We sell construction toys under our own brand and have them made under contract. For next season we need a take-apart planetary rover playset for children of three to six.

1. The set holds a six-wheel rover with a drill arm, a gripper, a dish and solar wings; a flying pod with a clear canopy; two astronauts; a small robot; rocks; and a hand drill.
2. A child takes the vehicles apart and rebuilds them. Any tool needed must itself be a plaything in the set.
3. The rover rolls freely. Arm, gripper and dish turn by hand and stay where they are put, with the arm stretched out level too.
4. The gripper works with one finger, holds a 10 g rock and lets it go.
5. Astronauts are at least 50 mm tall. One rides on the rover, one in the pod with the canopy shut.
6. The pod has light and sound from 4.5 V, for 3 hours of play on one set of cells.
7. It survives 110 N pressed on the rover's deck, arm mount or the canopy; 30 N on a wing; 20 N on a gripper jaw; 15 N on the open canopy; and 0.8 N m on whatever a child tightens.
8. The cells stay shut in under a 90 N pull.
9. With the arm swung aside and lowered, the rover is at most 350 mm long, 160 mm wide across the wheels and 170 mm high. The set weighs at most 650 g.
10. Indoor use, IP20. EN 71-1 and EN IEC 62115 apply.
11. 50,000 sets a year, coloured without paint.
12. The maker is a general toy factory with a toolroom, moulding, blow moulding, die casting, printing, sewing and assembly lines. Its suppliers cover pressed and turned metal, wire, rubber, electronics, timber and packaging.

## Design

**What a child does to it**

1. **Load cases.** The hardest is 110 N on the arm mount, because it stands out in front. Next come 0.8 N m on a fastening and 15 N on the rim of the open canopy, about 90 mm from its hinge. The arm's own weight sets the friction its joints need.

**One fastening for every module**

2. **A large plastic screw, not snaps.** The arm mount lies 51 mm ahead of the deck's centre, and the deck's eye has a radius of 11 mm. Pressing there tips the deck about the eye's front edge: 110 × 40 / 11 = 400 N of pull on the joint. A snap that a four-year-old can open would let go far below that. The wheels and the loaded modules therefore share one ABS screw: thread 10 × 3 mm, journal 12 mm, flange 21 mm. There are 13 in a set, and they let go after two to five turns.
3. **The screw's strength.** It is hollow for even walls, 8 mm across the thread root with a 4.9 mm bore. At 0.8 N m the torsion is 800 × 4 / 346 = 9 MPa. The 400 N pull adds 400 / 31 = 13 MPa. On a screw that is still tight the two make √(13² + 3 × 9²) = 20 MPa.
4. **The robot is the screwdriver.** Fingers on the 16.5 mm head need 800 / 16.5 = 48 N a side. The robot is 24 mm wide over its tracks and needs 33 N. A lobed bit on its head fits the recess in every screw, and a point finds the hole first. A separate driver would also work, but it would be a tool and not a toy.

**Joints that turn without undoing their screw**

5. **Swivels on posts.** If the screw clamped a turning module, each swing would loosen it. For arm, gripper, dish and thrusters, the screw's shoulder locks on a post 8.8 mm high, and its flange stays 0.3 mm clear of the 17 mm eye. A 16 × 1.5 O-ring, squeezed from 1.5 to 1.25 mm, gives the friction.
6. **Wheels use the same trick.** The shoulder locks on the leg's stub, and the hub turns on the journal with 0.5 mm of end float. Through-axles would need loose shafts and a second fastening. With 55 N at the outer edge of a front tread, the screw's root sees 55 × 15 / 43 = 19 MPa. The wheel's skirt, 0.25 mm clear of the stub, backs it up.
7. **Arm.** Links of 54 and 50 mm and a drill reaching 49.5 mm turn on pegs with 8 × 1.5 O-rings. Held level, links and drill of about 6, 7 and 8 g load the shoulder with about 16 mN m. The ring should hold 50 mN m or more, an estimate still to be tested.

**A rover that doesn't tip or snap at the nose**

8. **Layout.** Axles lie at −60, 0 and +60 mm, so the arm mount at −51 and the wings' seat at +50 stay inside the wheelbase. The spine is 21 mm deep. The pod's foot fits the same collars, and its screw reaches 18 mm down, short of the cover.
9. **Deck.** Three 1.8 mm ribs carry the nose. At the ramp's foot the stress is 110 × 26 / 163 = 18 MPa. At the eye it would be 110 × 40 / 163 = 27 MPa, so gussets 5.5 mm deep bring it down to 15 MPa.
10. **Wings give way.** A rigid wing would pass a leaning hand's load into its root. These fold on 4 mm pins with O-rings, to 60° below level, before they meet a stop.

**A gripper for one finger**

11. **Trigger and jaws.** Squeezing a tab toward the stem rocks a trigger, whose two ball-ended pins open both jaws. A spring of 0.6 mm wire shuts them. At 1.16 N/mm and 6.5 mm of squeeze it gives 7.5 N, which becomes 7.5 × 11 / 9.6 / 2 × 10.2 / 28 = 1.6 N at each jaw. A 10 g rock weighs 0.1 N, and a lip under it helps. Open, the tips stand about 37 mm apart for a 32 mm rock.
12. **Abuse.** With the trigger at its stop, 20 N at a jaw's tip puts 20 × 37 / 10.2 = 73 N on a 4.4 mm pin, or 73 × 2.8 / 8.4 = 24 MPa.

**A pod that keeps its cells**

13. **Size.** The astronaut is 60 mm tall. In a ball of 80 mm, with a pit 25 mm below its middle, 3 mm is left under the dome.
14. **Cells.** Three AAA cells side by side are 31.5 mm wide, more than the whole 30 mm tail. Three LR44 cells make a stack of 16.2 × 11.6 mm and give 4.5 V. The price is a swallowing hazard, so the door lies flush, hooks in with a 14 × 2.2 mm tab and has a captive M2 screw in a brass insert.
15. **Circuit.** Two amber LEDs flash in turn and a 20 mm speaker plays. At 18 mA, three hours take 54 mAh. The controller sleeps after play, so there is no switch to forget. The cells' wires run in slotted ribs inside the bowl, and no wire crosses a joint that a child opens.
16. **Canopy.** Polycarbonate, 1.6 mm thick, with its rim on the bowl so that a press on top goes straight down. The hinge tongue has thick cheeks and ribs for the load at its stop.

**Making**

- Nearly everything is injection moulded in self-coloured ABS, with walls near 1.8 mm and about 1° of draft. At 650,000 screws and 300,000 wheels a year, multi-cavity moulds suit both.
- An upright socket has one turn of thread, formed between two straight core pins, and a wheel's stub has three part turns over an open underside, so no mould has to unscrew.
- Robot, rocks, suits and grip are moulded as halves and cemented.
- Canopy, helmets and lenses are clear PC. The astronauts' arms are TPE, squeezed in their seats.
- The spring is coiled from stainless 304. The cell contacts are stamped from stainless 301.
- Bought: 21 tapping screws, 2 washer-head screws, the door's screw and insert, 14 O-rings, cells, LEDs, speaker and push switch.

**Assembly and service**

1. Factory: rings on the posts; cover under the chassis. Lay the gripper bracket on its back, drop in trigger, jaws and spring, then screw on the cover.
2. Solder the pod's wires on the bench. Fit insert, speaker, contacts, board and lamps, then the mast. Cells and door close the tail, and the canopy and cockpit floor go on last.
3. Child: wheels, gripper and dish, then deck, wings, console and arm. The dish goes on before the wings, which overhang its screw.
4. The deck's screw is under the driver, the pod's under the pilot. The console pulls off to make room for the robot at the wings' screw, and the arm swings aside for the gripper's.

**Check against the brief**

- Contents; toy as tool; paint-free colour; 50,000 a year: met. Only the cell door needs a real screwdriver, which keeps it an adult's job.
- Free rolling: met, by 0.2 mm of running clearance a side and 0.5 mm of end float at all six wheels.
- Poses held: to be tested; about 16 mN m is needed at the shoulder.
- Gripper with 10 g: met by calculation, with 1.6 N at each jaw for a rock of 0.1 N, and 5 to 10 N from the finger at the tab.
- Astronauts: met, 60 mm, with room under the canopy.
- 4.5 V: met. Three hours: to be tested, since small cells lose capacity at this current. If they fall short, the lamps and speaker must draw less.
- 110 N: to be tested. The deck's ribs are at 18 MPa, but the corner of the middle gusset may reach about 45 MPa, close to ABS's yield. This is the weakest spot. It needs a radius or a thicker gusset before release; neither is in the model yet.
- 30 N on a wing and 20 N on a jaw: to be tested.
- 15 N on the open canopy: to be tested. One hinge corner may also reach about 45 MPa, against some 60 MPa at PC's yield; if it whitens or cracks, it must be rounded further.
- 0.8 N m: to be tested, with thread wear. The 9 MPa in the screw is torsion alone; the pull that tightening puts on the screw and the socket's single turn has still to be worked out.
- 90 N on the cell door: to be tested; about 22 MPa at the tab.
- Size: met, 305 mm long with dish and gripper at their worst angles, 141 mm wide, 149 mm high.
- Mass: about 545 g, to be weighed.
- IP20: to be tested; there are no seals, so sand and water stay out of play.
- EN 71-1 and EN IEC 62115: to be tested. O-rings and small pieces call for the under-three warning, and so does an astronaut's arm: it may pull out at about 70 N, and a small child could choke on it. It is printed on the box, where a buyer sees it before paying, and in the instructions: "Warning. Not suitable for children under 36 months. Small parts. Choking hazard." The button cells need a swallowing warning of their own, still to be worded to EN IEC 62115.

design.py (build123d, millimetres) builds the pieces and their assembly, and ends with product, the parts list, where each made piece names the folder of its shop programs. Its other words: bodies: what moves as one, the first standing still; joins: how the copies of a body hold; joints: a tree, each at 0 in the pose drawn; after: joints that move first; stops: copies that meet at the end of a range; followers: pushed along until they touch; rolls: how it runs on the floor; springs: their two ends; cables: drawn only; order: each copy with the way it comes from, and how far; show: about six seconds of the product at work; along: threaded on before the wire is fixed; beside: lies by the product; pushed: stays until it is moved on; yearly: how many are made in a year; spec: the ratings, loads, sizes and flows of such a product; turn: leaves its place by turning; tools: tool points with their payload. Part 1 of 3:

FILE: design.py
"""Take-apart planetary rover playset: six-wheel rover, flying pod, two astronauts, robot screwdriver, rocks and hand drill."""
import math

from build123d import *


ADD, CUT, COMMON = Mode.ADD, Mode.SUBTRACT, Mode.INTERSECT
SIDES = (1, -1)  # left, right
WALL = 1.8
DRAFT = 1
SLOPE = math.tan(math.radians(DRAFT))
PLAY = 0.2  # a side, in running fits
GLUE = 0.1  # a side, in cemented seats
THROUGH = 200

# Toy screw, 10 x 3 right-handed: the one fastening that all modules share
SCREW_L, JOURNAL_L, JOURNAL_R, LAND_L = 28, 8.5, 6, 1.5
MAJOR_R, MINOR_R, PITCH = 5, 4, 3
FLANK = 0.7  # rise of a flank for each mm of depth
THREAD_START, THREAD_TURNS, CREST = -24.6, 4.6, 0.6
FLANGE_R, FLANGE_H = 10.5, 2.4
HEAD_FLATS, HEAD_H, HEAD_WALL = 16.5, 9.5, 1
HEAD_FLUTE_R, HEAD_FLUTE = 6, 0.4
LOBE_CORE_R, LOBE_R, LOBE_PITCH_R = 4.2, 1.9, 3.5
GUIDE_D, GUIDE_DEPTH = 7.4, 7  # takes the point of the robot's bit
NUT_R, NUT_CREST_R, NUT_CREST = MAJOR_R + PLAY, 4.25, 0.8
NUT_PHASE = THREAD_START + PITCH / 2 - 0.2  # the loaded flanks lie together
NUT_WRAP, NUT_Z = 340 / 360, -3  # a socket's thread is one moulded-in turn, this far under its face, in a bore that guides the screw
NUT_TUBE_D, NUT_L, SCREW_TUBE_D = 15, 9.5, 16
BORE_R = JOURNAL_R + PLAY
EYE_R, EYE_H = 11, 17
SQUEEZE = 0.04  # how far a tightened screw presses the deck, the wings' base or the pod, none of which turns
COLLAR_D, COLLAR_BORE, COLLAR_H, COLLAR_FLOOR = 18, 14.5, 3.7, 1

# O-rings of ISO 3601, squeezed by 23 %: their friction holds the arm, the wings, the console and the canopy
LARGE_RING, SMALL_RING, CORD = 8, 4, 1.5
RING_GAP, RING_GROOVE = 1.15, 2.1
RING_RELIEF = 0.4  # a split groove is this much wider at its joint, which then can't nip the ring

# Swivels of arm, gripper, dish and thrusters. The screw's shoulder locks on a post, so that its flange stays clear of the eye
# and no swing undoes it. An O-ring on the post, squeezed by 17 %, holds the setting; two lips keep it there
SWIVEL_RING, SWIVEL_GAP, SWIVEL_FLOAT = 16, 1.25, 0.3
POST_R, POST_H, POST_NUT_Z = SWIVEL_RING / 2, EYE_H + SWIVEL_FLOAT - JOURNAL_L, 2
POST_LEDGE, LIP_OUT, LIP_H, LIP_ARC = 1.4, 0.85, 1.8, 34

# Tapping screws, 2.2 pan head
TAP_D, TAP_SHORT, TAP_LONG = 2.2, 6.5, 9.5
TAP_HEAD_D, TAP_HEAD_H, TAP_WASHER_D, TAP_WASHER_H = 4.2, 1.8, 8, 0.6
PILOT_D, PILOT_DEPTH, CLEAR_D = 1.7, 6.3, 2.4  # the longest short screw, 7.3, stays 0.5 off the floor
BOSS_D, WELL_D, WELL_BORE, SEAT = 4.6, 7.4, 4.8, 1.5
DOWEL_D, DOWEL_L, DOWEL_POST_D = 2, 2.5, 4.2  # pins that locate cemented halves


# ---------------------------------------------------------------- features

def spot(x=0, y=0, z=0, way=1):
    """A level plane at a point, facing up (1) or down (-1)."""
    return Plane((x, y, z), x_dir=(1, 0, 0), z_dir=(0, 0, way))


def facing_x(x=0, y=0, z=0, way=1):
    """A plane that faces along x, with its own x upward."""
    return Plane((x, y, z), x_dir=(0, 0, 1), z_dir=(way, 0, 0))


def facing_y(x=0, y=0, z=0, way=1):
    """A plane that faces along y, with its own y upward."""
    return Plane((x, y, z), x_dir=(-way, 0, 0), z_dir=(0, way, 0))


def polar(radius, angle):
    return radius * math.cos(math.radians(angle)), radius * math.sin(math.radians(angle))


def mirrored(*corners):
    """The corners of a right half, followed by those of the left."""
    return [*corners, *((-c[0], *c[1:]) for c in reversed(corners) if c[0])]


def figure(*corners, on=Plane.XY, inset=0):
    """A closed sketch through corners (x, y), or (x, y, radius) where they are rounded."""
    clockwise = sum(a[0] * b[1] - a[1] * b[0] for a, b in zip(corners, corners[1:] + corners[:1])) < 0
    with BuildSketch(on) as sketch:
        Polygon(*[c[:2] for c in corners[::-1 if clockwise else 1]], align=None)
        for corner in corners:
            if len(corner) > 2:
                fillet(sketch.vertices().sort_by_distance((*corner[:2], 0))[0], corner[2])
        if inset:
            offset(amount=-inset, kind=Kind.INTERSECTION)
    return sketch.sketch


def oblong(length, width, radius=0, on=Plane.XY):
    """A rectangle with rounded corners; a slot if they meet."""
    with BuildSketch(on) as sketch:
        if 2 * radius >= min(length, width):
            SlotOverall(max(length, width), min(length, width), rotation=90 * (width > length))
        elif radius:
            RectangleRounded(length, width, radius)
        else:
            Rectangle(length, width)
    return sketch.sketch


def drafted(sketch, length, mode=ADD, draft=DRAFT):
    """Extrudes a sketch so that it narrows as it leaves its plane, forward or backward."""
    return extrude(sketch, amount=length, taper=draft, mode=mode)


def across(sketch, width=THROUGH, mode=ADD):
    """Extrudes a sketch evenly to both sides of its plane."""
    return extrude(sketch.moved(Location(sketch.faces()[0].normal_at() * -width / 2)), amount=width, mode=mode)


def turned(*corners, on=Plane.XY, mode=ADD):
    """Revolves corners (radius, height) about a plane's normal."""
    section = Plane(on.origin, x_dir=on.x_dir, z_dir=-on.y_dir)
    return revolve(figure(*corners, on=section), Axis(on.origin, on.z_dir), mode=mode)


def sector(*corners, arc, on, mode=ADD):
    """Revolves corners (radius, height) through an arc that lies evenly about a plane's x."""
    start = on.rotated((0, 0, -arc / 2))
    return revolve(figure(*corners, on=Plane(on.origin, x_dir=start.x_dir, z_dir=-start.y_dir)), Axis(on.origin, on.z_dir), arc, mode=mode)


def post(on, d, length, mode=ADD, draft=DRAFT):
    """A round post or hole, d across at its plane, that narrows along its length; it widens with a negative draft."""
    return turned((0, 0), (d / 2, 0), (d / 2 - abs(length) * math.tan(math.radians(draft)), length), (0, length), on=on, mode=mode)


def boss(joint, length, mode=ADD):
    """Boss of a tapping screw, from the joint face to the wall that it stands on."""
    post(joint, BOSS_D, length, mode, -0.7 * DRAFT)


def pilot(joint, depth=PILOT_DEPTH):
    post(joint, PILOT_D + 0.1, depth, CUT, 0.7 * DRAFT)


def well(joint, length, mode=ADD):
    """Tube in which a tapping screw's head is sunk."""
    post(joint, WELL_D, -length, mode, -0.7 * DRAFT)


def counterbore(joint, length):
    post(joint, CLEAR_D, -SEAT, CUT, 0)
    post(joint.offset(-SEAT), WELL_BORE, -length, CUT, -0.6 * DRAFT)


def ridge(root_r, crest_r, crest, start, turns, phase):
    """A length of thread about z; at angle 0 its middle lies at the phase, or whole pitches from it."""
    root = crest / 2 + FLANK * abs(crest_r - root_r)
    with BuildPart() as thread:
        section = figure((root_r, start - root), (crest_r, start - crest / 2), (crest_r, start + crest / 2), (root_r, start + root), on=Plane.XZ)
        sweep(section, path=Edge.make_helix(PITCH, turns * PITCH, (root_r + crest_r) / 2, center=(0, 0, start)), is_frenet=True)
    return thread.part.rotate(Axis.Z, (start - phase) / PITCH * 360)


def nut_tube(face, length=NUT_L):
    """Leaves the tube of a socket standing in the hollow that is being cut."""
    post(face.offset(-length), NUT_TUBE_D - 0.3, length + 1, CUT, -2 * DRAFT)


def nut(middle):
    """A socket's bore and its turn of thread, which two straight core pins form between them."""
    for way in SIDES:
        post(middle, 2 * NUT_R, way * (NUT_L + 2), CUT, -DRAFT)
    add(ridge(NUT_R + 0.2, NUT_CREST_R, NUT_CREST, -NUT_WRAP * PITCH / 2, NUT_WRAP, 0).moved(middle.location))


def socket(face):
    """Collar that locates a module which is clamped, with the thread under it."""
    rim = COLLAR_BORE / 2
    turned((0, 0), (COLLAR_D / 2, 0), (COLLAR_D / 2 - 0.1, COLLAR_H, 0.5), (rim + 0.1, COLLAR_H, 0.5), (rim, COLLAR_FLOOR), (0, COLLAR_FLOOR), on=face)
    nut(face.offset(NUT_Z))


def lip_windows(face, mode):
    """Windows through which the core forms the undersides of a post's lips."""
    top, outer = POST_LEDGE + RING_GROOVE, POST_R + LIP_OUT
    return [sector((POST_R - 0.15, -WALL - 0.2), (outer + 0.17, -WALL - 0.2), (outer + 0.1, top), (POST_R - 0.08, top), arc=LIP_ARC + 6,
                   on=face.rotated((0, 0, turn)), mode=mode) for turn in (0, 180)]


def swivel_post(face):
    """Socket of a module that turns: seat of the ring, its two lips, and on top the seat of the screw's shoulder."""
    lip = POST_LEDGE + RING_GROOVE
    turned((0, 0), (POST_R + LIP_OUT - 0.05, 0), (POST_R + LIP_OUT - 0.1, POST_LEDGE), (POST_R, POST_LEDGE), (POST_R - 0.1, POST_H - 0.8),
           (POST_R - 0.9, POST_H), (0, POST_H), on=face)
    for turn in (0, 180):
        sector((POST_R - 1, lip), (POST_R + LIP_OUT, lip), (POST_R + LIP_OUT - 0.02, lip + 0.8), (POST_R - 0.2, lip + LIP_H), (POST_R - 1, lip + LIP_H),
               arc=LIP_ARC, on=face.rotated((0, 0, turn)))
    lip_windows(face, CUT)
    nut(face.offset(POST_NUT_Z))


def collar_room(face):
    """Lets a flat module drop over a socket's collar."""
    post(face, COLLAR_D + 2 * PLAY + 0.1, COLLAR_H + PLAY, CUT)


def pin_seat(on, length, ring, mode=CUT):
    """Split bearing of a level hinge pin, with the groove of a small ring at that distance along it."""
    groove, radius = Plane(on.offset(ring).origin, x_dir=on.z_dir.cross(Vector(0, 0, 1)), z_dir=on.z_dir), SMALL_RING / 2 + RING_GAP
    post(on, SMALL_RING + 2 * PLAY, length, mode, 0)
    post(groove.offset(-RING_GROOVE / 2), 2 * radius, RING_GROOVE, mode, 0)
    across(figure(*mirrored(polar(radius - 0.05, -35), (radius + RING_RELIEF, 0), polar(radius - 0.05, 35)), on=groove), RING_GROOVE, mode)


def eye_body(on, widest=0):
    """A module's eye, drafted both ways from its widest height."""
    foot = [(EYE_R - widest * SLOPE, 0)] if widest else []
    turned((0, 0), *foot, (EYE_R, widest), (EYE_R - (EYE_H - widest) * SLOPE, EYE_H), (0, EYE_H), on=on)


def eye_hollow(on, height=EYE_H):
    """Cores an eye from below, so that it drops over a collar or a post's ring, and a sleeve guides the screw."""
    mouth, roof, sleeve = POST_R + SWIVEL_GAP + 0.05, height - 2, height - 8
    turned((0, 0), (mouth + 0.4, 0), (mouth - SLOPE, 1), (mouth - roof * SLOPE, roof), (BORE_R + 1.4, roof), (BORE_R + 1.3, sleeve),
           (BORE_R + 0.1, sleeve), (BORE_R, height - 0.4), (BORE_R + 0.4, height), (0, height), on=on, mode=CUT)


def dowel(on, male):
    """Pin or hole on the end of a post in a cemented half; the plane faces the other half."""
    if male:
        post(on, DOWEL_D, DOWEL_L, draft=0)
    else:
        post(on, DOWEL_D + 2 * GLUE, -DOWEL_L - 0.4, CUT, 0)


# ---------------------------------------------------------------- screws

def lobed(grow, on, pitch_r=LOBE_PITCH_R):
    """The six-lobed recess of a screw head."""
    with BuildSketch(on) as sketch:
        Circle(LOBE_CORE_R + grow)
        with PolarLocations(pitch_r, 6):
            Circle(LOBE_R + grow)
    return sketch.sketch


def hexagon(flats, radius, on):
    with BuildSketch(on) as sketch:
        RegularPolygon(flats / 2, 6, major_radius=False)
        fillet(sketch.vertices(), radius)
    return sketch.sketch


def make_screw():
    top, land, flutes = spot(z=HEAD_H), -JOURNAL_L - LAND_L, HEAD_FLATS / 2 + HEAD_FLUTE_R - HEAD_FLUTE
    with BuildPart() as screw:
        turned((0, -SCREW_L), (MINOR_R - 0.6, -SCREW_L + 0.2), (MINOR_R, -SCREW_L + 0.8), (MINOR_R, land), (MAJOR_R, land + 0.05),
               (MAJOR_R, -JOURNAL_L), (JOURNAL_R - 0.1, -JOURNAL_L + 0.03), (JOURNAL_R, -JOURNAL_L + 0.2),
               (JOURNAL_R, 0), (FLANGE_R, 0.1), (FLANGE_R, FLANGE_H, 0.8), (0, FLANGE_H))
        loft([hexagon(HEAD_FLATS, 1.6, spot(z=FLANGE_H)), hexagon(HEAD_FLATS - 0.2, 1.5, top)])
        with BuildSketch(top):  # each flat is hollowed for the fingers
            with PolarLocations(flutes, 6, 30):
                Circle(HEAD_FLUTE_R)
        extrude(amount=FLANGE_H - HEAD_H, mode=CUT)
        with BuildSketch(top):  # the head is cored between its rim and the recess
            add(hexagon(HEAD_FLATS - 2 * HEAD_WALL - 0.2, 0.6, Plane.XY))
            with PolarLocations(flutes, 6, 30):
                Circle(HEAD_FLUTE_R + HEAD_WALL, mode=CUT)
            add(lobed(HEAD_WALL, Plane.XY), mode=CUT)
            with PolarLocations(HEAD_FLATS / 2, 6):
                Rectangle(HEAD_FLATS / 2, HEAD_WALL, mode=CUT)
        extrude(amount=-2.8, mode=CUT)
        drafted(lobed(0, top), FLANGE_H - HEAD_H, CUT)
        post(spot(z=FLANGE_H), GUIDE_D, -FLANGE_H - GUIDE_DEPTH, CUT)
        post(spot(z=-GUIDE_DEPTH), 5, GUIDE_DEPTH - SCREW_L + 2, CUT)
        add(ridge(MINOR_R - 0.2, MAJOR_R, CREST, THREAD_START, THREAD_TURNS, THREAD_START))
    return screw.part


def cross_recess(z):
    with Locations((0, 0, z)):
        Box(2.2, 0.5, 2, mode=CUT)
        Box(0.5, 2.2, 2, mode=CUT)


def make_tapping_screw(length):
    with BuildPart() as screw:
        turned((0, -length), (0.2, -length), (TAP_D / 2, -length + 0.8 * TAP_D), (TAP_D / 2, 0), (TAP_HEAD_D / 2, 0), (TAP_HEAD_D / 2, 1),
               (1.4, TAP_HEAD_H), (0, TAP_HEAD_H))
        cross_recess(TAP_HEAD_H)
    return screw.part


def make_washer_screw():
    with BuildPart() as screw:
        add(make_tapping_screw(TAP_SHORT))
        post(Plane.XY, TAP_WASHER_D, TAP_WASHER_H, draft=0)
    return screw.part


def make_ring(bore):
    with BuildPart() as ring:
        Torus((bore + CORD) / 2, CORD / 2)
    return ring.part


# ---------------------------------------------------------------- wheels and chassis

WHEEL_R, WHEEL_W, WHEEL_X, WHEEL_WALL = 25, 26.5, 44, 1.7  # WHEEL_X: the open rim, from the middle
TYRE_R, TYRE_BORE_R, DISH_R = 5.5, 15.3, 12.8
HUB_R, HUB_TOP, FLOAT = 9.5, 15.75, 0.5
GROOVES, GROOVE_R, WHEEL_RIBS = 12, 0.45, 6
AXLES = (-60, 0, 60)
SPINE_L, SPINE_W, SPINE_TOP, BELLY = 140, 35, 60, 39
TONGUE_Y, TONGUE_TOP = 83, 49.5
SOCKETS = (-50, 0, 50)
LEG_W, LEG_TOP, LEG_KNEE_X, LEG_FOOT_X, LEG_SPLAY, SPLAY_X = 14, 55.5, 25.5, 44.5, 22, 37
LEG_EDGE = [(20.5, BELLY), (24, 37), (30.5, WHEEL_R)]  # lower edge of a leg's side walls
STUB_R = 8
WHEEL_SEAT_X = WHEEL_X + HUB_TOP + FLOAT / 2
STUB_END = WHEEL_SEAT_X - JOURNAL_L
WEB_X = WHEEL_SEAT_X - SCREW_L + 0.3  # the web that bears the screw's plain tip
WINDOW_X = (WEB_X + WALL, STUB_END - 3)
STUB_TURNS, STUB_WRAP = (1, 2, 3), 150 / 360
DECK_FLOOR = 78
STRINGER_X, STRINGER_T = 6, 1.2  # ribs along spine, deck and engine beam
BULKHEADS, BULKHEAD_FLARE = (-38, -13, 13, 38), 5.5  # they keep the legs from spreading
RIB_W, RIB_H = 1.8, 2.4  # two ribs in the deck's eye clock it on the middle collar
COVER_T = 1.6
COVER_JOINTS = [spot(side * STRINGER_X, y, BELLY + 8) for side in SIDES for y in (-28, 28)]
WHEEL_SEATS = [facing_x(side * WHEEL_SEAT_X, y, WHEEL_R, side) for side in SIDES for y in AXLES]
SPINE_FACES, TONGUE_FACES = [spot(0, y, SPINE_TOP) for y in SOCKETS], [spot(0, way * TONGUE_Y, TONGUE_TOP) for way in (-1, 1)]


def make_wheel():
    crown, ledge, w = WHEEL_R - WHEEL_W * SLOPE, WHEEL_W - 3.2, WHEEL_WALL
    skirt = STUB_END + FLOAT / 2 - WHEEL_X
    with BuildPart() as wheel:
        turned((WHEEL_R, 0), (crown, WHEEL_W, TYRE_R), (TYRE_BORE_R + 1.6, WHEEL_W, 3), (TYRE_BORE_R, ledge), (DISH_R + 0.2, ledge, 0.8),
               (DISH_R, HUB_TOP, 0.6),
               (BORE_R + 0.4, HUB_TOP), (BORE_R, HUB_TOP - 0.4), (BORE_R + 0.1, skirt), (STUB_R + 0.25, skirt), (STUB_R + 0.35, 0), (HUB_R - 0.1, 0),
               (HUB_R + 0.1, HUB_TOP - w, 0.6),
               (DISH_R + w, HUB_TOP - w, 1), (DISH_R + w + 0.2, ledge - w), (TYRE_BORE_R + 1, ledge - w, 1), (TYRE_BORE_R + 2.6, WHEEL_W - w, 1.3),
               (crown - w, WHEEL_W - w, TYRE_R - w), (WHEEL_R - w, 0))
        with BuildPart() as ribs:
            for k in range(WHEEL_RIBS):
                web = Plane.XY.offset(WHEEL_W).rotated((0, 0, 360 * k / WHEEL_RIBS + 15))
                drafted(figure((HUB_R - 1, -0.7), (WHEEL_R, -0.7), (WHEEL_R, 0.7), (HUB_R - 1, 0.7), on=web), 10.5 - WHEEL_W, draft=0.6)
            turned((HUB_R - 0.5, 0), (WHEEL_R - 1, 0), (crown - 1, WHEEL_W - 1, TYRE_R - 1), (TYRE_BORE_R + 2.1, WHEEL_W - 1, 2),
                   (TYRE_BORE_R + 0.5, ledge - 1),
                   (DISH_R + 1, ledge - 1), (DISH_R + 1, HUB_TOP - 1), (HUB_R - 0.5, HUB_TOP - 1), mode=COMMON)
        with BuildPart(mode=Mode.PRIVATE) as groove:
            with BuildLine(Plane.XZ) as track:
                FilletPolyline((WHEEL_R + 0.1, 1.5), (crown + 0.1, WHEEL_W + 0.1), (TYRE_BORE_R + 1.55, WHEEL_W + 0.1), (TYRE_BORE_R + 0.1, ledge + 0.5),
                               radius=(TYRE_R + 0.1, 3.1))
            with BuildSketch(Plane(track.line @ 0, z_dir=track.line % 0)):
                Circle(GROOVE_R)
            sweep()
        with PolarLocations(0, GROOVES):
            add(groove.part, mode=CUT)
    return wheel.part


def leg_body(inset):
    """An arched leg at y = 0, or the room in it; it runs on below the axle."""
    low, run = WHEEL_R - STUB_R - 1, (LEG_FOOT_X - LEG_KNEE_X) / (LEG_TOP - WHEEL_R)
    back = inset * math.hypot(1, run)
    with BuildPart() as leg:
        drafted(figure((0, inset - LEG_W / 2), (60, inset - LEG_W / 2), (60, LEG_W / 2 - inset), (0, LEG_W / 2 - inset), on=spot(z=low)),
                SPINE_TOP - low, draft=0.6)
        across(figure((9, low), (LEG_FOOT_X + (WHEEL_R - low) * run - back, low), (LEG_KNEE_X + inset * run - back, LEG_TOP - inset, 14 - inset),
                      (9, LEG_TOP - inset), on=Plane.XZ), mode=COMMON)
        arch = [e for e in leg.edges() if abs(e.center().Y) > 1 and e.center().Z > low + 1 and e.center().X > 10]
        fillet(arch, 5.9 - inset)
    return leg.part


def leg_pair(y):
    """A left leg with its stub, and the room that the core leaves in it."""
    splay = Pos(SPLAY_X, y) * Rot(0, 0, LEG_SPLAY * y / AXLES[-1]) * Pos(-SPLAY_X, 0)
    low = WHEEL_R - STUB_R - 1
    with BuildPart() as leg:
        add(leg_body(0).moved(splay))
        across(figure((0, 0), (0, BELLY), *LEG_EDGE, (THROUGH, WHEEL_R), (THROUGH, 0), on=Plane.XZ), mode=CUT)
        turned((0, LEG_EDGE[-1][0] + 0.4), (STUB_R - 0.5, LEG_EDGE[-1][0] + 0.8), (STUB_R, LEG_EDGE[-1][0] + 1.3), (STUB_R, STUB_END - 0.5),
               (STUB_R - 0.5, STUB_END), (0, STUB_END), on=facing_x(0, y, WHEEL_R))
    with BuildPart() as room:
        drafted(figure((0, y - 30), (WEB_X + 0.1, y - 30), (WEB_X + 0.1, y + 30), (0, y + 30), on=spot(z=low)), SPINE_TOP - low, draft=0.6)
        drafted(oblong(3.6, 2 * NUT_R + 0.1, on=spot(WINDOW_X[0] + 1.8, y, WHEEL_R)), SPINE_TOP - WHEEL_R, draft=0.6)
        add(leg_body(WALL).moved(splay), mode=COMMON)
        drafted(oblong(WINDOW_X[1] - WINDOW_X[0] + 0.4, 2 * NUT_R + 0.5, on=spot(sum(WINDOW_X) / 2, y, low)), WHEEL_R - low)
        post(facing_x(WINDOW_X[0] + 1, y, WHEEL_R), 2 * NUT_R, STUB_END - WINDOW_X[0], draft=0)
        post(facing_x(WEB_X - 2, y, WHEEL_R), 2 * (MINOR_R + PLAY), 6, draft=0)
    return leg.part, room.part


def stringers(edge, length, height, thickness=STRINGER_T):
    """Leaves two ribs along y standing in the hollow that is being cut; the plane lies on their free edges."""
    for side in SIDES:
        drafted(oblong(thickness, length, on=edge).moved(Location(edge.x_dir * side * STRINGER_X)), height, CUT, -0.6)


def make_chassis():
    legs, rooms = zip(*(leg_pair(y) for y in AXLES))
    belly, ribs, tongues = spot(z=BELLY), spot(z=COVER_JOINTS[0].origin.Z), 2 * (TONGUE_Y + EYE_R)
    edge = [(SPINE_W / 2 - BULKHEAD_FLARE, WALL / 2), (SPINE_W / 2, WALL / 2 + BULKHEAD_FLARE * 0.7)]
    flared = mirrored(*edge, *((x, -y) for x, y in reversed(edge)))
    with BuildPart() as chassis:
        drafted(oblong(SPINE_W, SPINE_L, SPINE_W / 2, belly), SPINE_TOP - BELLY)
        chamfer(chassis.edges().group_by(Axis.Z)[-1], 1)
        drafted(oblong(2 * EYE_R, tongues, EYE_R, belly), TONGUE_TOP - BELLY)
        for leg in legs:
            add([leg, leg.mirror(Plane.YZ)])
        with BuildPart(mode=CUT):
            drafted(oblong(SPINE_W - 2 * WALL, SPINE_L - 2 * WALL, SPINE_W / 2, belly), SPINE_TOP - BELLY - WALL)
            drafted(oblong(2 * (EYE_R - WALL), tongues - 2 * WALL, EYE_R, belly), TONGUE_TOP - BELLY - WALL)
            for face in SPINE_FACES:
                nut_tube(face, SPINE_TOP - ribs.origin.Z)
            stringers(ribs, SOCKETS[-1] - SOCKETS[0], SPINE_TOP - BELLY)
            for y in BULKHEADS:
                drafted(figure(*flared, on=spot(0, y, BELLY + COVER_T + 2 * PLAY)), SPINE_TOP - BELLY, CUT, -0.6)
            for joint in COVER_JOINTS:
                boss(joint, SPINE_TOP - BELLY, CUT)
        for room in rooms:
            add([room, room.mirror(Plane.YZ)], mode=CUT)
        for joint in COVER_JOINTS:
            pilot(joint)
        for face in SPINE_FACES:
            socket(face)
        for face in TONGUE_FACES:
            swivel_post(face)
        extrude(oblong(COLLAR_D + 1, RIB_W + 2 * PLAY, on=spot(z=SPINE_TOP + COLLAR_H - RIB_H - PLAY)), amount=COLLAR_H, mode=CUT)
        for seat in WHEEL_SEATS:  # three part turns in the stub's roof, over its open underside; its mouth and the web back the screw
            for turn in STUB_TURNS:
                add(ridge(NUT_R + 0.2, NUT_CREST_R, NUT_CREST, NUT_PHASE + (turn - STUB_WRAP / 2) * PITCH, STUB_WRAP, NUT_PHASE).moved(seat.location))
    return chassis.part


def make_chassis_cover():
    """Closes the spine from below"""
    with BuildPart() as cover:
        drafted(oblong(SPINE_W - 2 * (WALL + PLAY), SPINE_L - 2 * WALL - 3 * PLAY, SPINE_W / 2, spot(z=BELLY)), COVER_T)
        for joint in COVER_JOINTS:
            well(joint, joint.origin.Z - BELLY - 1)
            counterbore(joint, joint.origin.Z - BELLY)
    return cover.part


# ---------------------------------------------------------------- deck, wings and console

DECK_W, DECK_KEEL, DECK_NOSE_Y, DECK_NOSE_R = 36, 69, -51, 12
NOSE_TOP, NOSE_UNDER, STERN_TOP, STERN_UNDER = 87, 80, 91, 84
BACK_Y, BACK_TOP, STAND_R = 3, 99, 14.5
RAMP = (-34, -25)
WING_Y = SOCKETS[-1]
DECK_UNDER = [(-THROUGH, NOSE_UNDER), (-37, NOSE_UNDER, 8), (-29, DECK_KEEL), (29, DECK_KEEL), (35, STERN_UNDER, 14), (THROUGH, STERN_UNDER),
              (THROUGH, 0), (-THROUGH, 0)]
SCOOP = [(6, DECK_KEEL + 4), (27.5, DECK_KEEL + 4), (33, STERN_UNDER + 2.5, 15), (45, STERN_UNDER + 2.5), (45, STERN_TOP - 1.8),
         (11, STERN_TOP - 1.8, 11)]
SCOOP_X = DECK_W / 2 - 1.8
NOSE_FACE, STERN_FACE = spot(0, DECK_NOSE_Y, NOSE_TOP), spot(0, WING_Y, STERN_TOP)
DECK_RIB_T, DECK_CROSS_Y = 1.8, 8  # three ribs carry the nose to the eye, and two across bring the sides' load there
GUSSET_L, GUSSET_H = 16, 5.5  # they deepen the nose's ribs at the eye

BASE_W, BASE_L, BASE_DEEP, LID_H = 54, 67, 8, 4.5  # the hinge axes lie in the joint of base and lid
BASE_RIM, BASE_FOOT_W = 1.5, 42
HINGE_X, KNUCKLE_Y, KNUCKLE_W, KNUCKLE_R = 22.5, 20, 14, 2.2
NOTCH_X, NOTCH_L, NOTCH_DEEP = HINGE_X - KNUCKLE_R - 0.7, KNUCKLE_W + 3 * PLAY, KNUCKLE_R + 0.3
OUTER_PIN_L, INNER_PIN_L = 2.8, 5.6
WING_RING_Y = KNUCKLE_Y - KNUCKLE_W / 2 - 3.7  # the inner pins carry the rings
BASE_JOINTS = [spot(side * 15, y, -3.5) for side in SIDES for y in (-KNUCKLE_Y, KNUCKLE_Y)]
WING_SPREAD = 36
WING_FOLD = 60  # a wing that is leant on gives way, and folds this far below level
WING_PLAN = [(5, -BASE_L / 2), (48, -40), (48, 40), (5, BASE_L / 2)]
WING_UNDER, WING_RIM, PANEL_T = 3.8, 1.2, 1.6
FIELD_X, FIELD_W, FIELD_L = 26, 21, 50
CONSOLE_Y, CONSOLE_DEEP = -33, 20
CONSOLE = mirrored((17.5, -2), (17.5, 40.5, 7), (0, 47, 24))
PLUG_Y, PLUG_L, PLUG_TUBE_D = 11, 9, 13.2  # the console plugs into a large ring, and comes off to free the wings' screw
CONSOLE_PEGS, CONSOLE_PEG_D, CONSOLE_PEG_L = [(side * 10, 7) for side in SIDES], 4, 3
CONSOLE_RIM, FASCIA_T = 1.1, 1.6
CONSOLE_DENT = 0.7
FAN_Z, FAN_R, FAN_BLADES, LOUVRES = 15, 13, 16, 9


def deck_plan(inset):
    with BuildSketch(spot(z=DECK_KEEL - inset)) as plan:
        nose, half = DECK_NOSE_R - inset, DECK_W / 2 - inset
        stern = half - inset * 0.8
        add(figure(*mirrored((nose * 0.8, DECK_NOSE_Y - nose), (half, -27, 30), (half, BACK_Y), (stern, BACK_Y + 3), (stern, WING_Y - 3 - inset))))
        with Locations((0, DECK_NOSE_Y - DECK_NOSE_R)):
            Rectangle(DECK_W, 2 * DECK_NOSE_R - 5, mode=CUT)
        with Locations((0, DECK_NOSE_Y)):
            Circle(nose)
        with Locations((0, WING_Y)):
            Circle(EYE_R + 0.3 - inset)
    return plan.sketch


def make_deck():
    top, root = BACK_TOP + 2, DECK_KEEL - 1
    with BuildPart() as deck:
        drafted(deck_plan(0), BACK_TOP - DECK_KEEL)
        across(figure(*DECK_UNDER, on=Plane.YZ), mode=CUT)
        across(figure((-THROUGH, NOSE_TOP), (RAMP[0], NOSE_TOP, 2), (RAMP[1], DECK_FLOOR, 2), (BACK_Y, DECK_FLOOR, 1.5), (BACK_Y + 0.4, top),
                      (-THROUGH, top), on=Plane.YZ), mode=CUT)
        post(spot(z=DECK_FLOOR), 2 * STAND_R - 0.6, top - DECK_FLOOR, CUT, -0.6)
        with BuildPart(mode=CUT):  # only the backrest stands above the stern
            across(figure((BACK_Y + 2.6, STERN_TOP), (THROUGH, STERN_TOP), (THROUGH, top), (BACK_Y + 2.4, top), on=Plane.YZ))
            post(spot(z=STERN_TOP), 2 * (STAND_R + WALL), top - STERN_TOP, CUT)
        with BuildPart(mode=CUT):
            drafted(deck_plan(WALL), STERN_TOP - DECK_KEEL)
            across(figure((-THROUGH, NOSE_TOP - WALL), (RAMP[0] - 0.8, NOSE_TOP - WALL), (RAMP[1] - 0.8, DECK_FLOOR - WALL, 3),
                          (BACK_Y + 2, DECK_FLOOR - WALL), (BACK_Y + 2.3, top), (-THROUGH, top), on=Plane.YZ), mode=CUT)
            post(spot(z=DECK_FLOOR - WALL), 2 * (STAND_R + WALL) - 0.6, top - DECK_FLOOR, CUT, -0.6)
            for face in (NOSE_FACE, STERN_FACE):
                nut_tube(face)
            stringers(spot(0, DECK_NOSE_Y / 2, root), -DECK_NOSE_Y - 2, top - root, DECK_RIB_T)
            drafted(oblong(DECK_RIB_T, -DECK_NOSE_Y, on=spot(0, DECK_NOSE_Y / 2, root)), top - root, CUT, -0.6)
            stringers(spot(0, WING_Y / 2, root), WING_Y - 2, top - root)
            for y in (-DECK_CROSS_Y, DECK_CROSS_Y):
                drafted(oblong(DECK_W, DECK_RIB_T, on=spot(0, y, root)), top - root, CUT, -0.6)
        for x in (-STRINGER_X, 0, STRINGER_X):
            start = -math.sqrt(EYE_R ** 2 - x ** 2)
            with BuildPart():
                drafted(oblong(DECK_RIB_T, THROUGH, on=spot(x, 0, root)), -GUSSET_H, draft=0.6)
                drafted(oblong(DECK_RIB_T, THROUGH, on=spot(x, 0, root)), DECK_KEEL - root, draft=-0.6)
                across(figure((start + 2, DECK_KEEL), (start + 2, DECK_KEEL - GUSSET_H), (start, DECK_KEEL - GUSSET_H), (start - GUSSET_L, DECK_KEEL),
                              on=Plane.YZ), mode=COMMON)
        post(spot(z=SPINE_TOP), 2 * EYE_R - 0.2, DECK_FLOOR - SPINE_TOP - 1, draft=-DRAFT)
        eye_hollow(spot(z=SPINE_TOP), DECK_FLOOR - SPINE_TOP)
        for side in SIDES:
            tip = spot(side * (COLLAR_D / 2 - 0.6), 0, SPINE_TOP + COLLAR_H - RIB_H)
            drafted(oblong(2.6, RIB_W, on=tip), DECK_FLOOR - 1 - tip.origin.Z, draft=-0.6)
            extrude(figure(*SCOOP, on=Plane.YZ.offset(side * SCOOP_X)), amount=side * 5, mode=CUT)
        swivel_post(NOSE_FACE)
        socket(STERN_FACE)
    return deck.part


def hinge_bearings(depth):
    """Blocks that hold the wings' pins, in the base (negative depth) or the lid."""
    first = KNUCKLE_Y - KNUCKLE_W / 2 - INNER_PIN_L - 1.8
    for side in SIDES:
        for way in SIDES:
            corners = [(side * x, way * y) for x, y in ((17.5, first), (BASE_W, first), (BASE_W, BASE_L), (17.5, BASE_L))]
            drafted(figure(*corners), depth, CUT, -DRAFT)


def hinge_seats():
    end = KNUCKLE_Y + KNUCKLE_W / 2 + OUTER_PIN_L + 0.5
    for side in SIDES:
        for way in SIDES:
            pin_seat(facing_y(side * HINGE_X, way * end, 0, -way), OUTER_PIN_L + KNUCKLE_W + INNER_PIN_L + 1, end - WING_RING_Y)


def hinge_notches(z, depth, mode=CUT):
    """Room for the knuckles, cut from the height z."""
    for side in SIDES:
        for y in (-KNUCKLE_Y, KNUCKLE_Y):
            drafted(oblong(20, NOTCH_L, on=spot(side * (NOTCH_X + 10), y, z)), depth, mode)


def make_wing_base():
    rim, plug, foot = BASE_RIM, spot(0, CONSOLE_Y + PLUG_Y), spot(z=-BASE_DEEP)
    stop = [Vector(HINGE_X, 0) + Vector(along, -NOTCH_DEEP).rotate(Axis.Z, -WING_FOLD) for along in (-3, 12)]
    with BuildPart() as base:
        drafted(oblong(BASE_W, BASE_L), -rim)
        loft([oblong(BASE_W - 2 * rim * SLOPE, BASE_L - 2 * rim * SLOPE, on=spot(z=-rim)), oblong(BASE_FOOT_W, BASE_L - 4, on=foot)])
        with BuildPart(mode=CUT):
            loft([oblong(BASE_W - 2 * WALL, BASE_L - 2 * WALL), oblong(BASE_W - 15, BASE_L - 7, on=foot.offset(WALL))])
            post(spot(), SCREW_TUBE_D, -BASE_DEEP, CUT, -DRAFT)
            post(foot.offset(COLLAR_H + PLAY + WALL), 2 * EYE_R, -BASE_DEEP, CUT, -DRAFT)
            post(plug, PLUG_TUBE_D, -BASE_DEEP, CUT, -DRAFT)
            hinge_bearings(-BASE_DEEP)
            for joint in BASE_JOINTS:
                well(joint, BASE_DEEP, CUT)
        post(spot(), 2 * BORE_R, -BASE_DEEP, CUT, -DRAFT)
        collar_room(foot)
        post(plug, LARGE_RING + 2 * PLAY + 0.2, WALL - BASE_DEEP, CUT)
        post(plug, LARGE_RING + 2 * RING_GAP, -RING_GROOVE, CUT, 0)
        for joint in BASE_JOINTS:
            counterbore(joint, BASE_DEEP)
        hinge_seats()
        with BuildPart(mode=CUT):  # the notches' steep floors stop the folded wings
            hinge_notches(0, -BASE_DEEP, ADD)
            across(figure(*mirrored(*((corner.X, corner.Y) for corner in stop)), on=Plane.XZ), mode=CUT)
    return base.part


def make_wing_lid():
    plug = spot(0, CONSOLE_Y + PLUG_Y)
    with BuildPart() as lid:
        drafted(oblong(BASE_W, BASE_L), LID_H)
        fillet(lid.edges().group_by(Axis.Z)[-1].filter_by(Axis.Y), LID_H - 0.3)
        post(spot(), 2 * EYE_R, EYE_H - BASE_DEEP)
        with BuildPart(mode=CUT):
            drafted(oblong(BASE_W - 2 * WALL, BASE_L - 2 * WALL), LID_H - WALL)
            across(figure(*mirrored((BASE_W / 2 - WALL, -1), (BASE_W / 2 - WALL - 0.1, LID_H - WALL, 2.4)), on=Plane.XZ), mode=COMMON)
            post(spot(), 2 * (EYE_R - WALL), EYE_H - BASE_DEEP - WALL)
            post(spot(), SCREW_TUBE_D - 0.8, EYE_H, CUT, -DRAFT)
            post(plug, PLUG_TUBE_D - 1.2, LID_H, CUT, -DRAFT)
            hinge_bearings(LID_H)
            for joint in BASE_JOINTS:  # webs tie the bosses to the bearings
                drafted(oblong(2 * BOSS_D, BOSS_D - 1, on=spot(math.copysign(NOTCH_X, joint.origin.X), joint.origin.Y)), LID_H, CUT, -DRAFT)
        post(spot(), 2 * BORE_R + 0.3, EYE_H - BASE_DEEP, CUT)
        post(plug, LARGE_RING + 2 * PLAY, LID_H, CUT, -DRAFT)
        for joint in BASE_JOINTS:
            boss(joint, LID_H - joint.origin.Z - 1)
            pilot(joint)
        for x, y in CONSOLE_PEGS:
            post(spot(x, CONSOLE_Y + y, LID_H), CONSOLE_PEG_D, CONSOLE_PEG_L, draft=3)
        hinge_seats()
        hinge_notches(LID_H, -LID_H)
    return lid.part


def make_wing():
    """Hinge axis along y, span along x; the same moulding serves both sides."""
    floor = 1.5 - WING_UNDER
    with BuildPart() as wing:
        drafted(figure(*WING_PLAN), WING_RIM)
        drafted(figure(*WING_PLAN), -WING_UNDER, draft=28)
        for way in SIDES:
            across(figure((-KNUCKLE_R, -KNUCKLE_R, KNUCKLE_R - 0.1), (0.5, -KNUCKLE_R), (2, -NOTCH_DEEP), (10, -NOTCH_DEEP), (10, 0), (6, WING_RIM),
                          (4.5, KNUCKLE_R), (-KNUCKLE_R, KNUCKLE_R, KNUCKLE_R - 0.1), on=Plane.XZ.offset(way * KNUCKLE_Y)), KNUCKLE_W)
            pin, first, last = SMALL_RING / 2, -KNUCKLE_W / 2 - INNER_PIN_L, KNUCKLE_W / 2 + OUTER_PIN_L
            turned((0, first), (pin - 0.4, first), (pin, first + 0.5), (pin, last), (0, last), on=facing_y(0, way * KNUCKLE_Y, 0, way))
        with BuildPart(mode=CUT):
            drafted(figure(*WING_PLAN, on=spot(z=WING_RIM), inset=2.6), floor - WING_RIM, draft=15)
            for k in range(-2, 3):  # ribs that bear the panel
                drafted(oblong(THROUGH, 1, on=spot(0, k * KNUCKLE_Y / 2, WING_RIM)), floor - WING_RIM, CUT, -DRAFT)
            drafted(oblong(1, THROUGH, on=spot(FIELD_X, 0, WING_RIM)), floor - WING_RIM, CUT, -DRAFT)
        drafted(oblong(FIELD_W, FIELD_L, 1, spot(FIELD_X, 0, floor)), WING_RIM + PANEL_T - floor)
        drafted(oblong(FIELD_W - 3, FIELD_L - 3, on=spot(FIELD_X, 0, WING_RIM + PANEL_T)), floor - WING_RIM - PANEL_T, CUT)
    return wing.part


def make_solar_panel():
    """The lid of a wing's hollow."""
    with BuildPart() as panel:
        drafted(figure(*WING_PLAN, inset=1.5), PANEL_T)
        extrude(oblong(FIELD_W + PLAY, FIELD_L + 2 * PLAY, 1, spot(FIELD_X)), amount=PANEL_T, mode=CUT)
    return panel.part


def console_section(inset, y=0):
    with BuildSketch(Plane.XZ.offset(-y)) as section:
        add(figure(*CONSOLE, inset=inset))
        if inset:
            with Locations((0, inset - 5)):
                Rectangle(THROUGH, 10, mode=CUT)
    return section.sketch


def make_console():
    half, crown = CONSOLE[0][0], 45
    with BuildPart() as console:
        drafted(console_section(0), -CONSOLE_DEEP)
        split(bisect_by=Plane.XY, keep=Keep.TOP)
        fillet([e for e in console.edges().group_by(Axis.Y)[-1] if e.center().Z > 1], 1.5)
        drafted(console_section(WALL), WALL - CONSOLE_DEEP, CUT)
        drafted(console_section(CONSOLE_RIM), -FASCIA_T, CUT)
        for side in SIDES:  # sunk fields in the sides and the roof
            for z, high in ((13, 21), (31.5, 10)):
                extrude(oblong(high, CONSOLE_DEEP - 7, 1, facing_x(side * (half - CONSOLE_DENT), CONSOLE_DEEP / 2, z, side)), amount=2, mode=CUT)
        with BuildPart(mode=CUT):
            extrude(oblong(17, CONSOLE_DEEP - 7, 1, spot(0, CONSOLE_DEEP / 2, crown - 4)), amount=8)
            extrude(console_section(CONSOLE_DENT), amount=-CONSOLE_DEEP, mode=CUT)
        for x, y in CONSOLE_PEGS:
            post(spot(x, y), CONSOLE_PEG_D + 2 * PLAY, CONSOLE_PEG_L, CUT, 0)
        plug = LARGE_RING / 2
        turned((plug - 1.9, 0), (plug, 0), (plug, 1.4 - PLUG_L), (plug - 0.7, -PLUG_L), (plug - 1.7, -PLUG_L), on=spot(0, PLUG_Y))
    return console.part


def make_fascia():
    """Closes the console's front: louvres above, a fan below."""
    face, relief = Plane.XZ, 0.5
    with BuildPart() as fascia:
        extrude(console_section(CONSOLE_RIM + 1.5 * GLUE), amount=-FASCIA_T)
        with BuildSketch(face):
            with Locations((0, FAN_Z)):
                Circle(FAN_R)
                Circle(FAN_R - 1.2, mode=CUT)
                with PolarLocations(FAN_R - 5.5, FAN_BLADES):
                    SlotOverall(5.5, 1.1, rotation=25)
            with Locations((0, 35.5)):
                with GridLocations(2.2, 0, LOUVRES, 1):
                    SlotOverall(8, 1.1, rotation=100)
            with Locations((0, 32)):
                with GridLocations(26, 2.6, 2, 3):
                    Rectangle(3, 1.2)
        extrude(amount=-relief, mode=CUT)
    return fascia.part


# ---------------------------------------------------------------- drill arm: each link lies along its x, with its barrels along z

BARREL_R, BARREL_WALL = 8.2, 1.3
ROOT_L, ROOT_W, OUTER_L, OUTER_W = 54, 18, 50, 18
BEAM_H, BEAM_DEEP, BEAM_R, POCKET_W, POCKETS, RIB_T = 11.5, 13.5, 4.6, 8.2, 6, 1.2
FOOT_FACE_X = 13
SLEEVE_R, SLEEVE_L, FLOOR_T, LEAD_IN = LARGE_RING / 2 + RING_GAP, 6.5, 1.4, 1.2
PEG_R, STUD_D, PEG_L = SLEEVE_R - PLAY, 5.6, SLEEVE_L + FLOOR_T + 0.3  # the screw seats on the stud and leaves the barrel free
PEG_RING_Z = SLEEVE_L - PLAY - RING_GROOVE / 2
DRILL_PEG_L, DRILL_PEG_BORE, DRILL_RING_Z = 9.3, 5.2, 6.4  # only its ring holds the drill, so that it pulls off
DRILL_R, DRILL_Z, DRILL_TOP, DRILL_SHOULDER, DRILL_TIP, DRILL_CAP_H = 11, 13, -12, 10.5, 49.5, 2.4
CONE_R, TIP_R, SPIRAL_PITCH, SPIRAL_R = 9.8, 4, 8.8, 1.5


def barrel_end(face):
    """Draft on the end of a barrel that is parted along its axis."""
    turned((PEG_R + 0.8, 0), (BARREL_R, -0.1), (BARREL_R, 0), on=face, mode=CUT)


def peg(face, depth):
    """Journal, seat of the ring and stud for the screw, whose pilot is that deep; the plane looks along the peg."""
    seat, shoulder, end = LARGE_RING / 2, PEG_RING_Z - RING_GROOVE / 2, SLEEVE_L - PLAY
    turned((0, 0), (PEG_R + 0.03, 0), (PEG_R - 0.03, shoulder), (seat, shoulder), (seat, end - 0.3), (seat - 0.3, end), (STUD_D / 2, end),
           (STUD_D / 2, PEG_L - 0.3), (STUD_D / 2 - 0.3, PEG_L), (0, PEG_L), on=face)
    post(face.offset(PEG_L), PILOT_D + 0.1, -depth, CUT, 0.55)


def barrel(x, length):
    """A barrel from z = 0, drafted both ways from its middle."""
    end = BARREL_R - abs(length) / 2 * SLOPE
    turned((0, 0), (end, 0, 0.3), (BARREL_R, length / 2), (end, length, 0.4), (0, length), on=spot(x))


def sleeve(x, length, deep, floor=0):
    """A barrel's bore: from z = 0 the sleeve of a peg, so deep, and then the floor that its screw holds, if it has one."""
    way, mouth, hole = math.copysign(1, length), BARREL_R - BARREL_WALL, STUD_D / 2 + PLAY
    floor_corners = [(hole, way * deep), (hole, way * (deep + floor))] if floor else []
    turned((0, 0), (SLEEVE_R + 0.5, 0), (SLEEVE_R + 0.8 * (deep - LEAD_IN) * SLOPE, way * LEAD_IN), (SLEEVE_R, way * deep),
           *floor_corners, (mouth - 0.2, way * (deep + floor)),
           (mouth, length), (0, length), on=spot(x), mode=CUT)


def beam(length, z):
    """Oval beam between two barrels, cored from both sides to a web and ribs."""
    first = BARREL_R + 0.4
    pitch = (length - 2 * first + RIB_T) / POCKETS
    extrude(oblong(BEAM_DEEP, BEAM_H, BEAM_R, facing_x(0, 0, z)), amount=length)
    for way in SIDES:
        for k in range(POCKETS):
            drafted(oblong(pitch - RIB_T + 0.1, POCKET_W, 0.6, spot(first + k * pitch + (pitch - RIB_T) / 2, 0, z + way * BEAM_DEEP / 2, way)),
                    0.8 - BEAM_DEEP / 2, CUT)


def make_arm_foot():
    face = Plane((FOOT_FACE_X, 0, EYE_H / 2), x_dir=(0, -1, 0), z_dir=(1, 0, 0))
    with BuildPart() as foot:
        eye_body(Plane.XY, EYE_H / 2)
        turned((0, 0), (BARREL_R - 0.1, 0, 0.3), (BARREL_R - 0.1, -FOOT_FACE_X + 3), (0, -FOOT_FACE_X + 3), on=face)
        eye_hollow(Plane.XY)
        barrel_end(face)
        peg(face, PEG_L + 2.2)
    return foot.part


def make_root_link():
    with BuildPart() as link:
        beam(ROOT_L, -ROOT_W / 2)
        for x in (0, ROOT_L):
            barrel(x, -ROOT_W)
            sleeve(x, -ROOT_W, SLEEVE_L, FLOOR_T)
    return link.part


def make_outer_link():
    with BuildPart() as link:
        beam(OUTER_L, OUTER_W / 2)
        for x in (0, OUTER_L):
            barrel(x, OUTER_W)
        post(spot(z=OUTER_W), 2 * (BARREL_R - BARREL_WALL), 2.2 - OUTER_W, CUT)
        peg(spot(way=-1), PEG_L - 0.4)
        sleeve(OUTER_L, OUTER_W, DRILL_PEG_L)
    return link.part


def make_drill():
    axis, rim = facing_x(0, 0, -DRILL_Z), DRILL_TOP + DRILL_CAP_H
    run = DRILL_TIP - DRILL_SHOULDER
    with BuildPart() as drill:
        turned((0, rim), (DRILL_R, rim), (DRILL_R, DRILL_SHOULDER, 0.5), (CONE_R, DRILL_SHOULDER + 0.3), (TIP_R, DRILL_TIP, TIP_R - 0.2),
               (0, DRILL_TIP + 0.1), on=axis)
        with BuildPart(mode=Mode.PRIVATE) as spiral:
            path = Edge.make_helix(SPIRAL_PITCH, run - 6, CONE_R - 0.8, center=(0, 0, DRILL_SHOULDER + 2),
                                   angle=-math.degrees(math.atan((CONE_R - TIP_R) / run)))
            with BuildSketch(Plane(path @ 0, z_dir=path % 0)):
                Circle(SPIRAL_R)
            sweep(path=path, is_frenet=True)
        add(spiral.part.moved(axis.location))
        turned((0, 0), (BARREL_R - 0.1, 0, 0.3), (BARREL_R - 0.1, -DRILL_Z + 3), (0, -DRILL_Z + 3))
        turned((0, rim), (DRILL_R - WALL + 0.2, rim), (DRILL_R - WALL - 0.2, DRILL_SHOULDER - WALL), (CONE_R - WALL, DRILL_SHOULDER),
               (TIP_R - WALL + 0.2, DRILL_TIP - 2.5, 1.5), (0, DRILL_TIP - 2.5), on=axis, mode=CUT)
        barrel_end(Plane.XY)
        low, high = (DRILL_RING_Z + way * RING_GROOVE / 2 for way in (-1, 1))
        turned((0, 0), (PEG_R, 0), (PEG_R, low), (LARGE_RING / 2, low), (LARGE_RING / 2, high), (PEG_R, high), (PEG_R, DRILL_PEG_L - 0.8),
               (PEG_R - 0.6, DRILL_PEG_L), (0, DRILL_PEG_L))
        post(spot(z=DRILL_PEG_L), DRILL_PEG_BORE, -DRILL_PEG_L - 2.2, CUT, 0.6)
    return drill.part


def make_drill_cap():
    spigot = DRILL_R - WALL + 0.2 - GLUE
    with BuildPart() as cap:
        turned((0, DRILL_CAP_H), (DRILL_R - 2, DRILL_CAP_H, 0.8), (DRILL_R, 0.3), (DRILL_R, 0), (spigot, 0), (spigot - 0.05, -2.5),
               (spigot - 1.2, -2.5), (spigot - 1.3, 0.6, 0.5), (0, 0.6))
    return cap.part


# ---------------------------------------------------------------- gripper: about its screw's axis, with z = 0 in the middle of the jaws

GRIP_Z, JAW_H, JAW_T = 24, 14.5, 6
PIVOT_X, PIVOT_Y, PIVOT_D, JAW_HUB_R = 15, -35, 5.2, 5.4
JAW_ELBOW, JAW_TIP = (15, -15.5), (-1, -37)  # from the pivot
ROCK_R = 16
JAW_WAY = (Vector(JAW_TIP) - Vector(JAW_ELBOW)).normalized()

ROCK_Y = PIVOT_Y + JAW_ELBOW[1] + (ROCK_R + JAW_T / 2 + (PIVOT_X + JAW_ELBOW[0]) * JAW_WAY.Y) / -JAW_WAY.X
PALM_Y, HEEL_Y = ROCK_Y + ROCK_R, -11.5
PALM = mirrored((9.5, HEEL_Y, 2), (12.5, -25.5, 4), (22, -30, 5), (22, PALM_Y + 0.3, 7))
ROOF_Z, PLATE_T = JAW_H / 2 + PLAY, 2.4
STEM_W, STEM_Y, STEM_TOP, STEM_RIB_Y = 15, -23, 36, -26.5
GRIP_EYE_Z = TONGUE_TOP - GRIP_Z
TRIGGER_T, TAB_Y, TAB_TOP = 4, (-36.5, -30), 25
TRIGGER_Y, TRIGGER_Z, TRUNNION_D, TRUNNION_X = sum(TAB_Y) / 2, 6.6, 3.6, 4.8  # the trigger rocks under the roof
TRIGGER_OPEN, TRIGGER_SHUT = 13.4, 7  # degrees until its tab meets the stem's rib, and its tail the roof
NOSE_X, NOSE_Z, NOSE_D = 4.8, -3, 4.4  # its two ball-ended pins lie in the jaws' forks
PRONG_T, PRONG_H = 2.5, 8
SPRING_D, SPRING_WIRE, SPRING_COILS, SPRING_FREE, SPRING_L = 6.4, 0.6, 5, 16.5, 10  # 6 to 10.5 N, and 5 to 10 N at the tab
SPRING_Y = TRIGGER_Y + 11
GRIP_JOINTS = [spot(side * PIVOT_X, PIVOT_Y, -ROOF_Z + 1.3) for side in SIDES]


def tab_slot(z, grow=0):
    front, back = TAB_Y[0] - 0.8 - grow, TAB_Y[1] + 1.5 + grow
    return oblong(TRIGGER_T + 2 * (PLAY + grow), back - front, on=spot(0, (front + back) / 2, z))


def make_gripper_bracket():
    top, under = ROOF_Z + PLATE_T, GRIP_EYE_Z
    cheek, mouth, bearing = TRUNNION_X + 1.6 - TRIGGER_T / 2, PRONG_H / 2 + 2 * PLAY, TRUNNION_D / 2 + PLAY
    with BuildPart() as bracket:
        with BuildPart() as stem:
            drafted(oblong(STEM_W, 60, on=spot(0, -20, ROOF_Z)), STEM_TOP - ROOF_Z)
            across(figure((HEEL_Y, ROOF_Z), (HEEL_Y + 0.3, under), (-3, under), (-3, STEM_TOP), (STEM_Y + 1.5, STEM_TOP, 8), (STEM_Y, ROOF_Z),
                          on=Plane.YZ), mode=COMMON)
            fillet([e for e in stem.edges() if abs(e.center().X) > 1 and e.center().Z > top and (e.center().Y < HEEL_Y - 2 or e.center().Z > STEM_TOP - 1)], 2.2)
        with BuildPart():
            drafted(oblong(4, 10, 1.5, spot(0, STEM_RIB_Y + 5, ROOF_Z)), STEM_TOP - 4 - ROOF_Z)
            across(figure((STEM_RIB_Y - 1, ROOF_Z), (STEM_Y + 2, ROOF_Z), (STEM_Y + 2, STEM_TOP - 6), (STEM_RIB_Y - 1, STEM_TOP - 10), on=Plane.YZ),
                   mode=COMMON)
        drafted(figure(*PALM, on=spot(z=ROOF_Z)), PLATE_T)
        eye_body(spot(z=under))
        with BuildPart(mode=CUT):
            drafted(oblong(STEM_W - 2 * WALL, HEEL_Y - STEM_Y - 2 * WALL, 1, spot(0, (HEEL_Y + STEM_Y) / 2, ROOF_Z)), STEM_TOP - ROOF_Z)
            across(figure((HEEL_Y, ROOF_Z), (HEEL_Y, STEM_TOP - WALL), (STEM_Y + 1.5 + WALL, STEM_TOP - WALL, 8 - WALL),
                          (STEM_Y + WALL - 0.2, ROOF_Z), on=Plane.YZ), mode=COMMON)
        eye_hollow(spot(z=under))
        for side in SIDES:  # cheeks with the trigger's bearings, open below
            drafted(oblong(cheek, TRUNNION_D + 3.4, on=spot(side * (TRIGGER_T / 2 + PLAY + cheek / 2), TRIGGER_Y, ROOF_Z)), mouth - ROOF_Z)
        across(figure((TRIGGER_Y - bearing - 0.3, mouth), (TRIGGER_Y - bearing, mouth + 0.8), (TRIGGER_Y - bearing + 0.03, TRIGGER_Z + bearing - 0.1, bearing - 0.1),
                      (TRIGGER_Y + bearing - 0.03, TRIGGER_Z + bearing - 0.1, bearing - 0.1), (TRIGGER_Y + bearing, mouth + 0.8), (TRIGGER_Y + bearing + 0.3, mouth),
                      on=Plane.YZ), 2 * (TRUNNION_X + PLAY), CUT)
        extrude(tab_slot(ROOF_Z), amount=PLATE_T, mode=CUT)
        for joint in GRIP_JOINTS:
            turned((0, 0), (PIVOT_D / 2 - 0.65, 0), (PIVOT_D / 2 - 0.15, 0.8), (PIVOT_D / 2, ROOF_Z - joint.origin.Z), (0, ROOF_Z - joint.origin.Z), on=joint)
            pilot(joint, 9)
    return bracket.part


def make_gripper_cover():
    floor, front, cup = spot(z=-ROOF_Z), SPRING_Y - 5, SPRING_D / 2 + PLAY
    with BuildPart() as cover:
        drafted(figure(*PALM, on=floor), -PLATE_T)
        lip = ROCK_Y + math.sqrt(ROCK_R ** 2 - ROOF_Z ** 2)  # under the rock
        drafted(oblong(14, 6, 2, spot(0, lip + 3, -ROOF_Z)), -PLATE_T)
        drafted(figure(*mirrored((9.3, HEEL_Y - 0.1, 2), (12.5, front)), on=floor), 2 * ROOF_Z, draft=0.6)  # wall round the spring
        drafted(figure(*mirrored((7.8, HEEL_Y - 1.7), (11.1, front - 1)), on=spot(z=ROOF_Z)), -2 * ROOF_Z, CUT, 0.6)
        drafted(oblong(2 * PIVOT_X - 3, 1.6, on=spot(0, PALM_Y + 1.2, -ROOF_Z)), 2 * ROOF_Z, draft=0.6)  # the palm behind the rock
        turned((cup, 0), (cup + 1.4, 0), (cup + 1.35, 3), (cup + 0.7, 3), (cup + 0.05, 1.8), on=spot(0, SPRING_Y, -ROOF_Z))  # the spring's seat
        for joint in GRIP_JOINTS:
            post(joint, PIVOT_D - 0.1, -2, draft=-DRAFT)
            counterbore(joint.offset(-0.5), 4)
            post(joint, CLEAR_D, -1, CUT, 0)
    return cover.part


def jaw_plan(on):
    with BuildSketch(on) as plan:
        with BuildLine():
            Polyline((0, 0), JAW_ELBOW, JAW_TIP)
            offset(amount=JAW_T / 2)
        make_face()
        Circle(JAW_HUB_R)
    return plan.sketch


def jaw_channel():
    """The hollow in a jaw's outer side."""
    elbow, reach = Vector(JAW_ELBOW), 35
    start, web, end = elbow * 0.35 - Vector(1.6, 0), elbow - Vector(1.6, 0), Vector(JAW_TIP) - JAW_WAY * 1.5 - Vector(1.5, 0)
    with BuildPart() as channel:
        across(figure((start.X, start.Y), (web.X, web.Y), (end.X, end.Y), (reach, end.Y - 1), (reach, start.Y + 1)), JAW_H)
        across(figure((-5, 1.8 - JAW_H / 2), (reach, 1.2 - JAW_H / 2), (reach, JAW_H / 2 - 1.2), (-5, JAW_H / 2 - 1.8), on=Plane.XZ), mode=COMMON)
    return channel.part


def make_jaw():
    """About its pivot; the right jaw is the same moulding, turned over."""
    tip, reach, line, gap = Vector(JAW_TIP), NOSE_X - PIVOT_X, TRIGGER_Y - PIVOT_Y, NOSE_D / 2 + 0.15
    end, throat = reach - 1.5, reach + NOSE_D / 2 + 0.8
    along = Plane(tip, x_dir=JAW_WAY, z_dir=JAW_WAY.cross(Vector(0, 0, 1)))
    with BuildPart() as jaw:
        for way in SIDES:
            drafted(jaw_plan(Plane.XY), way * JAW_H / 2, draft=0.6)
        add(jaw_channel(), mode=CUT)
        for way in SIDES:  # rounded tip
            with BuildPart(mode=CUT):
                across(figure((-1, way * 3), (4, way * 3), (4, way * 8), (-1, way * 8), on=along), 2 * JAW_T)
                across(oblong(30, JAW_H + 0.1, 4, Plane(tip + JAW_WAY * (JAW_T / 2 + 0.1 - 15), x_dir=JAW_WAY, z_dir=along.z_dir)), 2 * JAW_T, CUT)
        fork = [(-1, JAW_HUB_R - 0.6), (throat + 1, line + gap + PRONG_T + 0.3, 3), (end, line + gap + PRONG_T, 1.1), (end, line + gap, 1.1),
                (throat, line + gap, 1.2), (throat, line - gap, 1.2), (end, line - gap, 1.1), (end, line - gap - PRONG_T, 1.1), (-1, 0.8 - JAW_HUB_R)]
        for way in SIDES:
            drafted(figure(*fork), way * PRONG_H / 2, draft=0.6)
        bore = PIVOT_D / 2 + PLAY
        turned((0, -JAW_H), (bore + 0.15, -JAW_H), (bore, 0), (bore + 0.15, JAW_H), (0, JAW_H), mode=CUT)
    return jaw.part
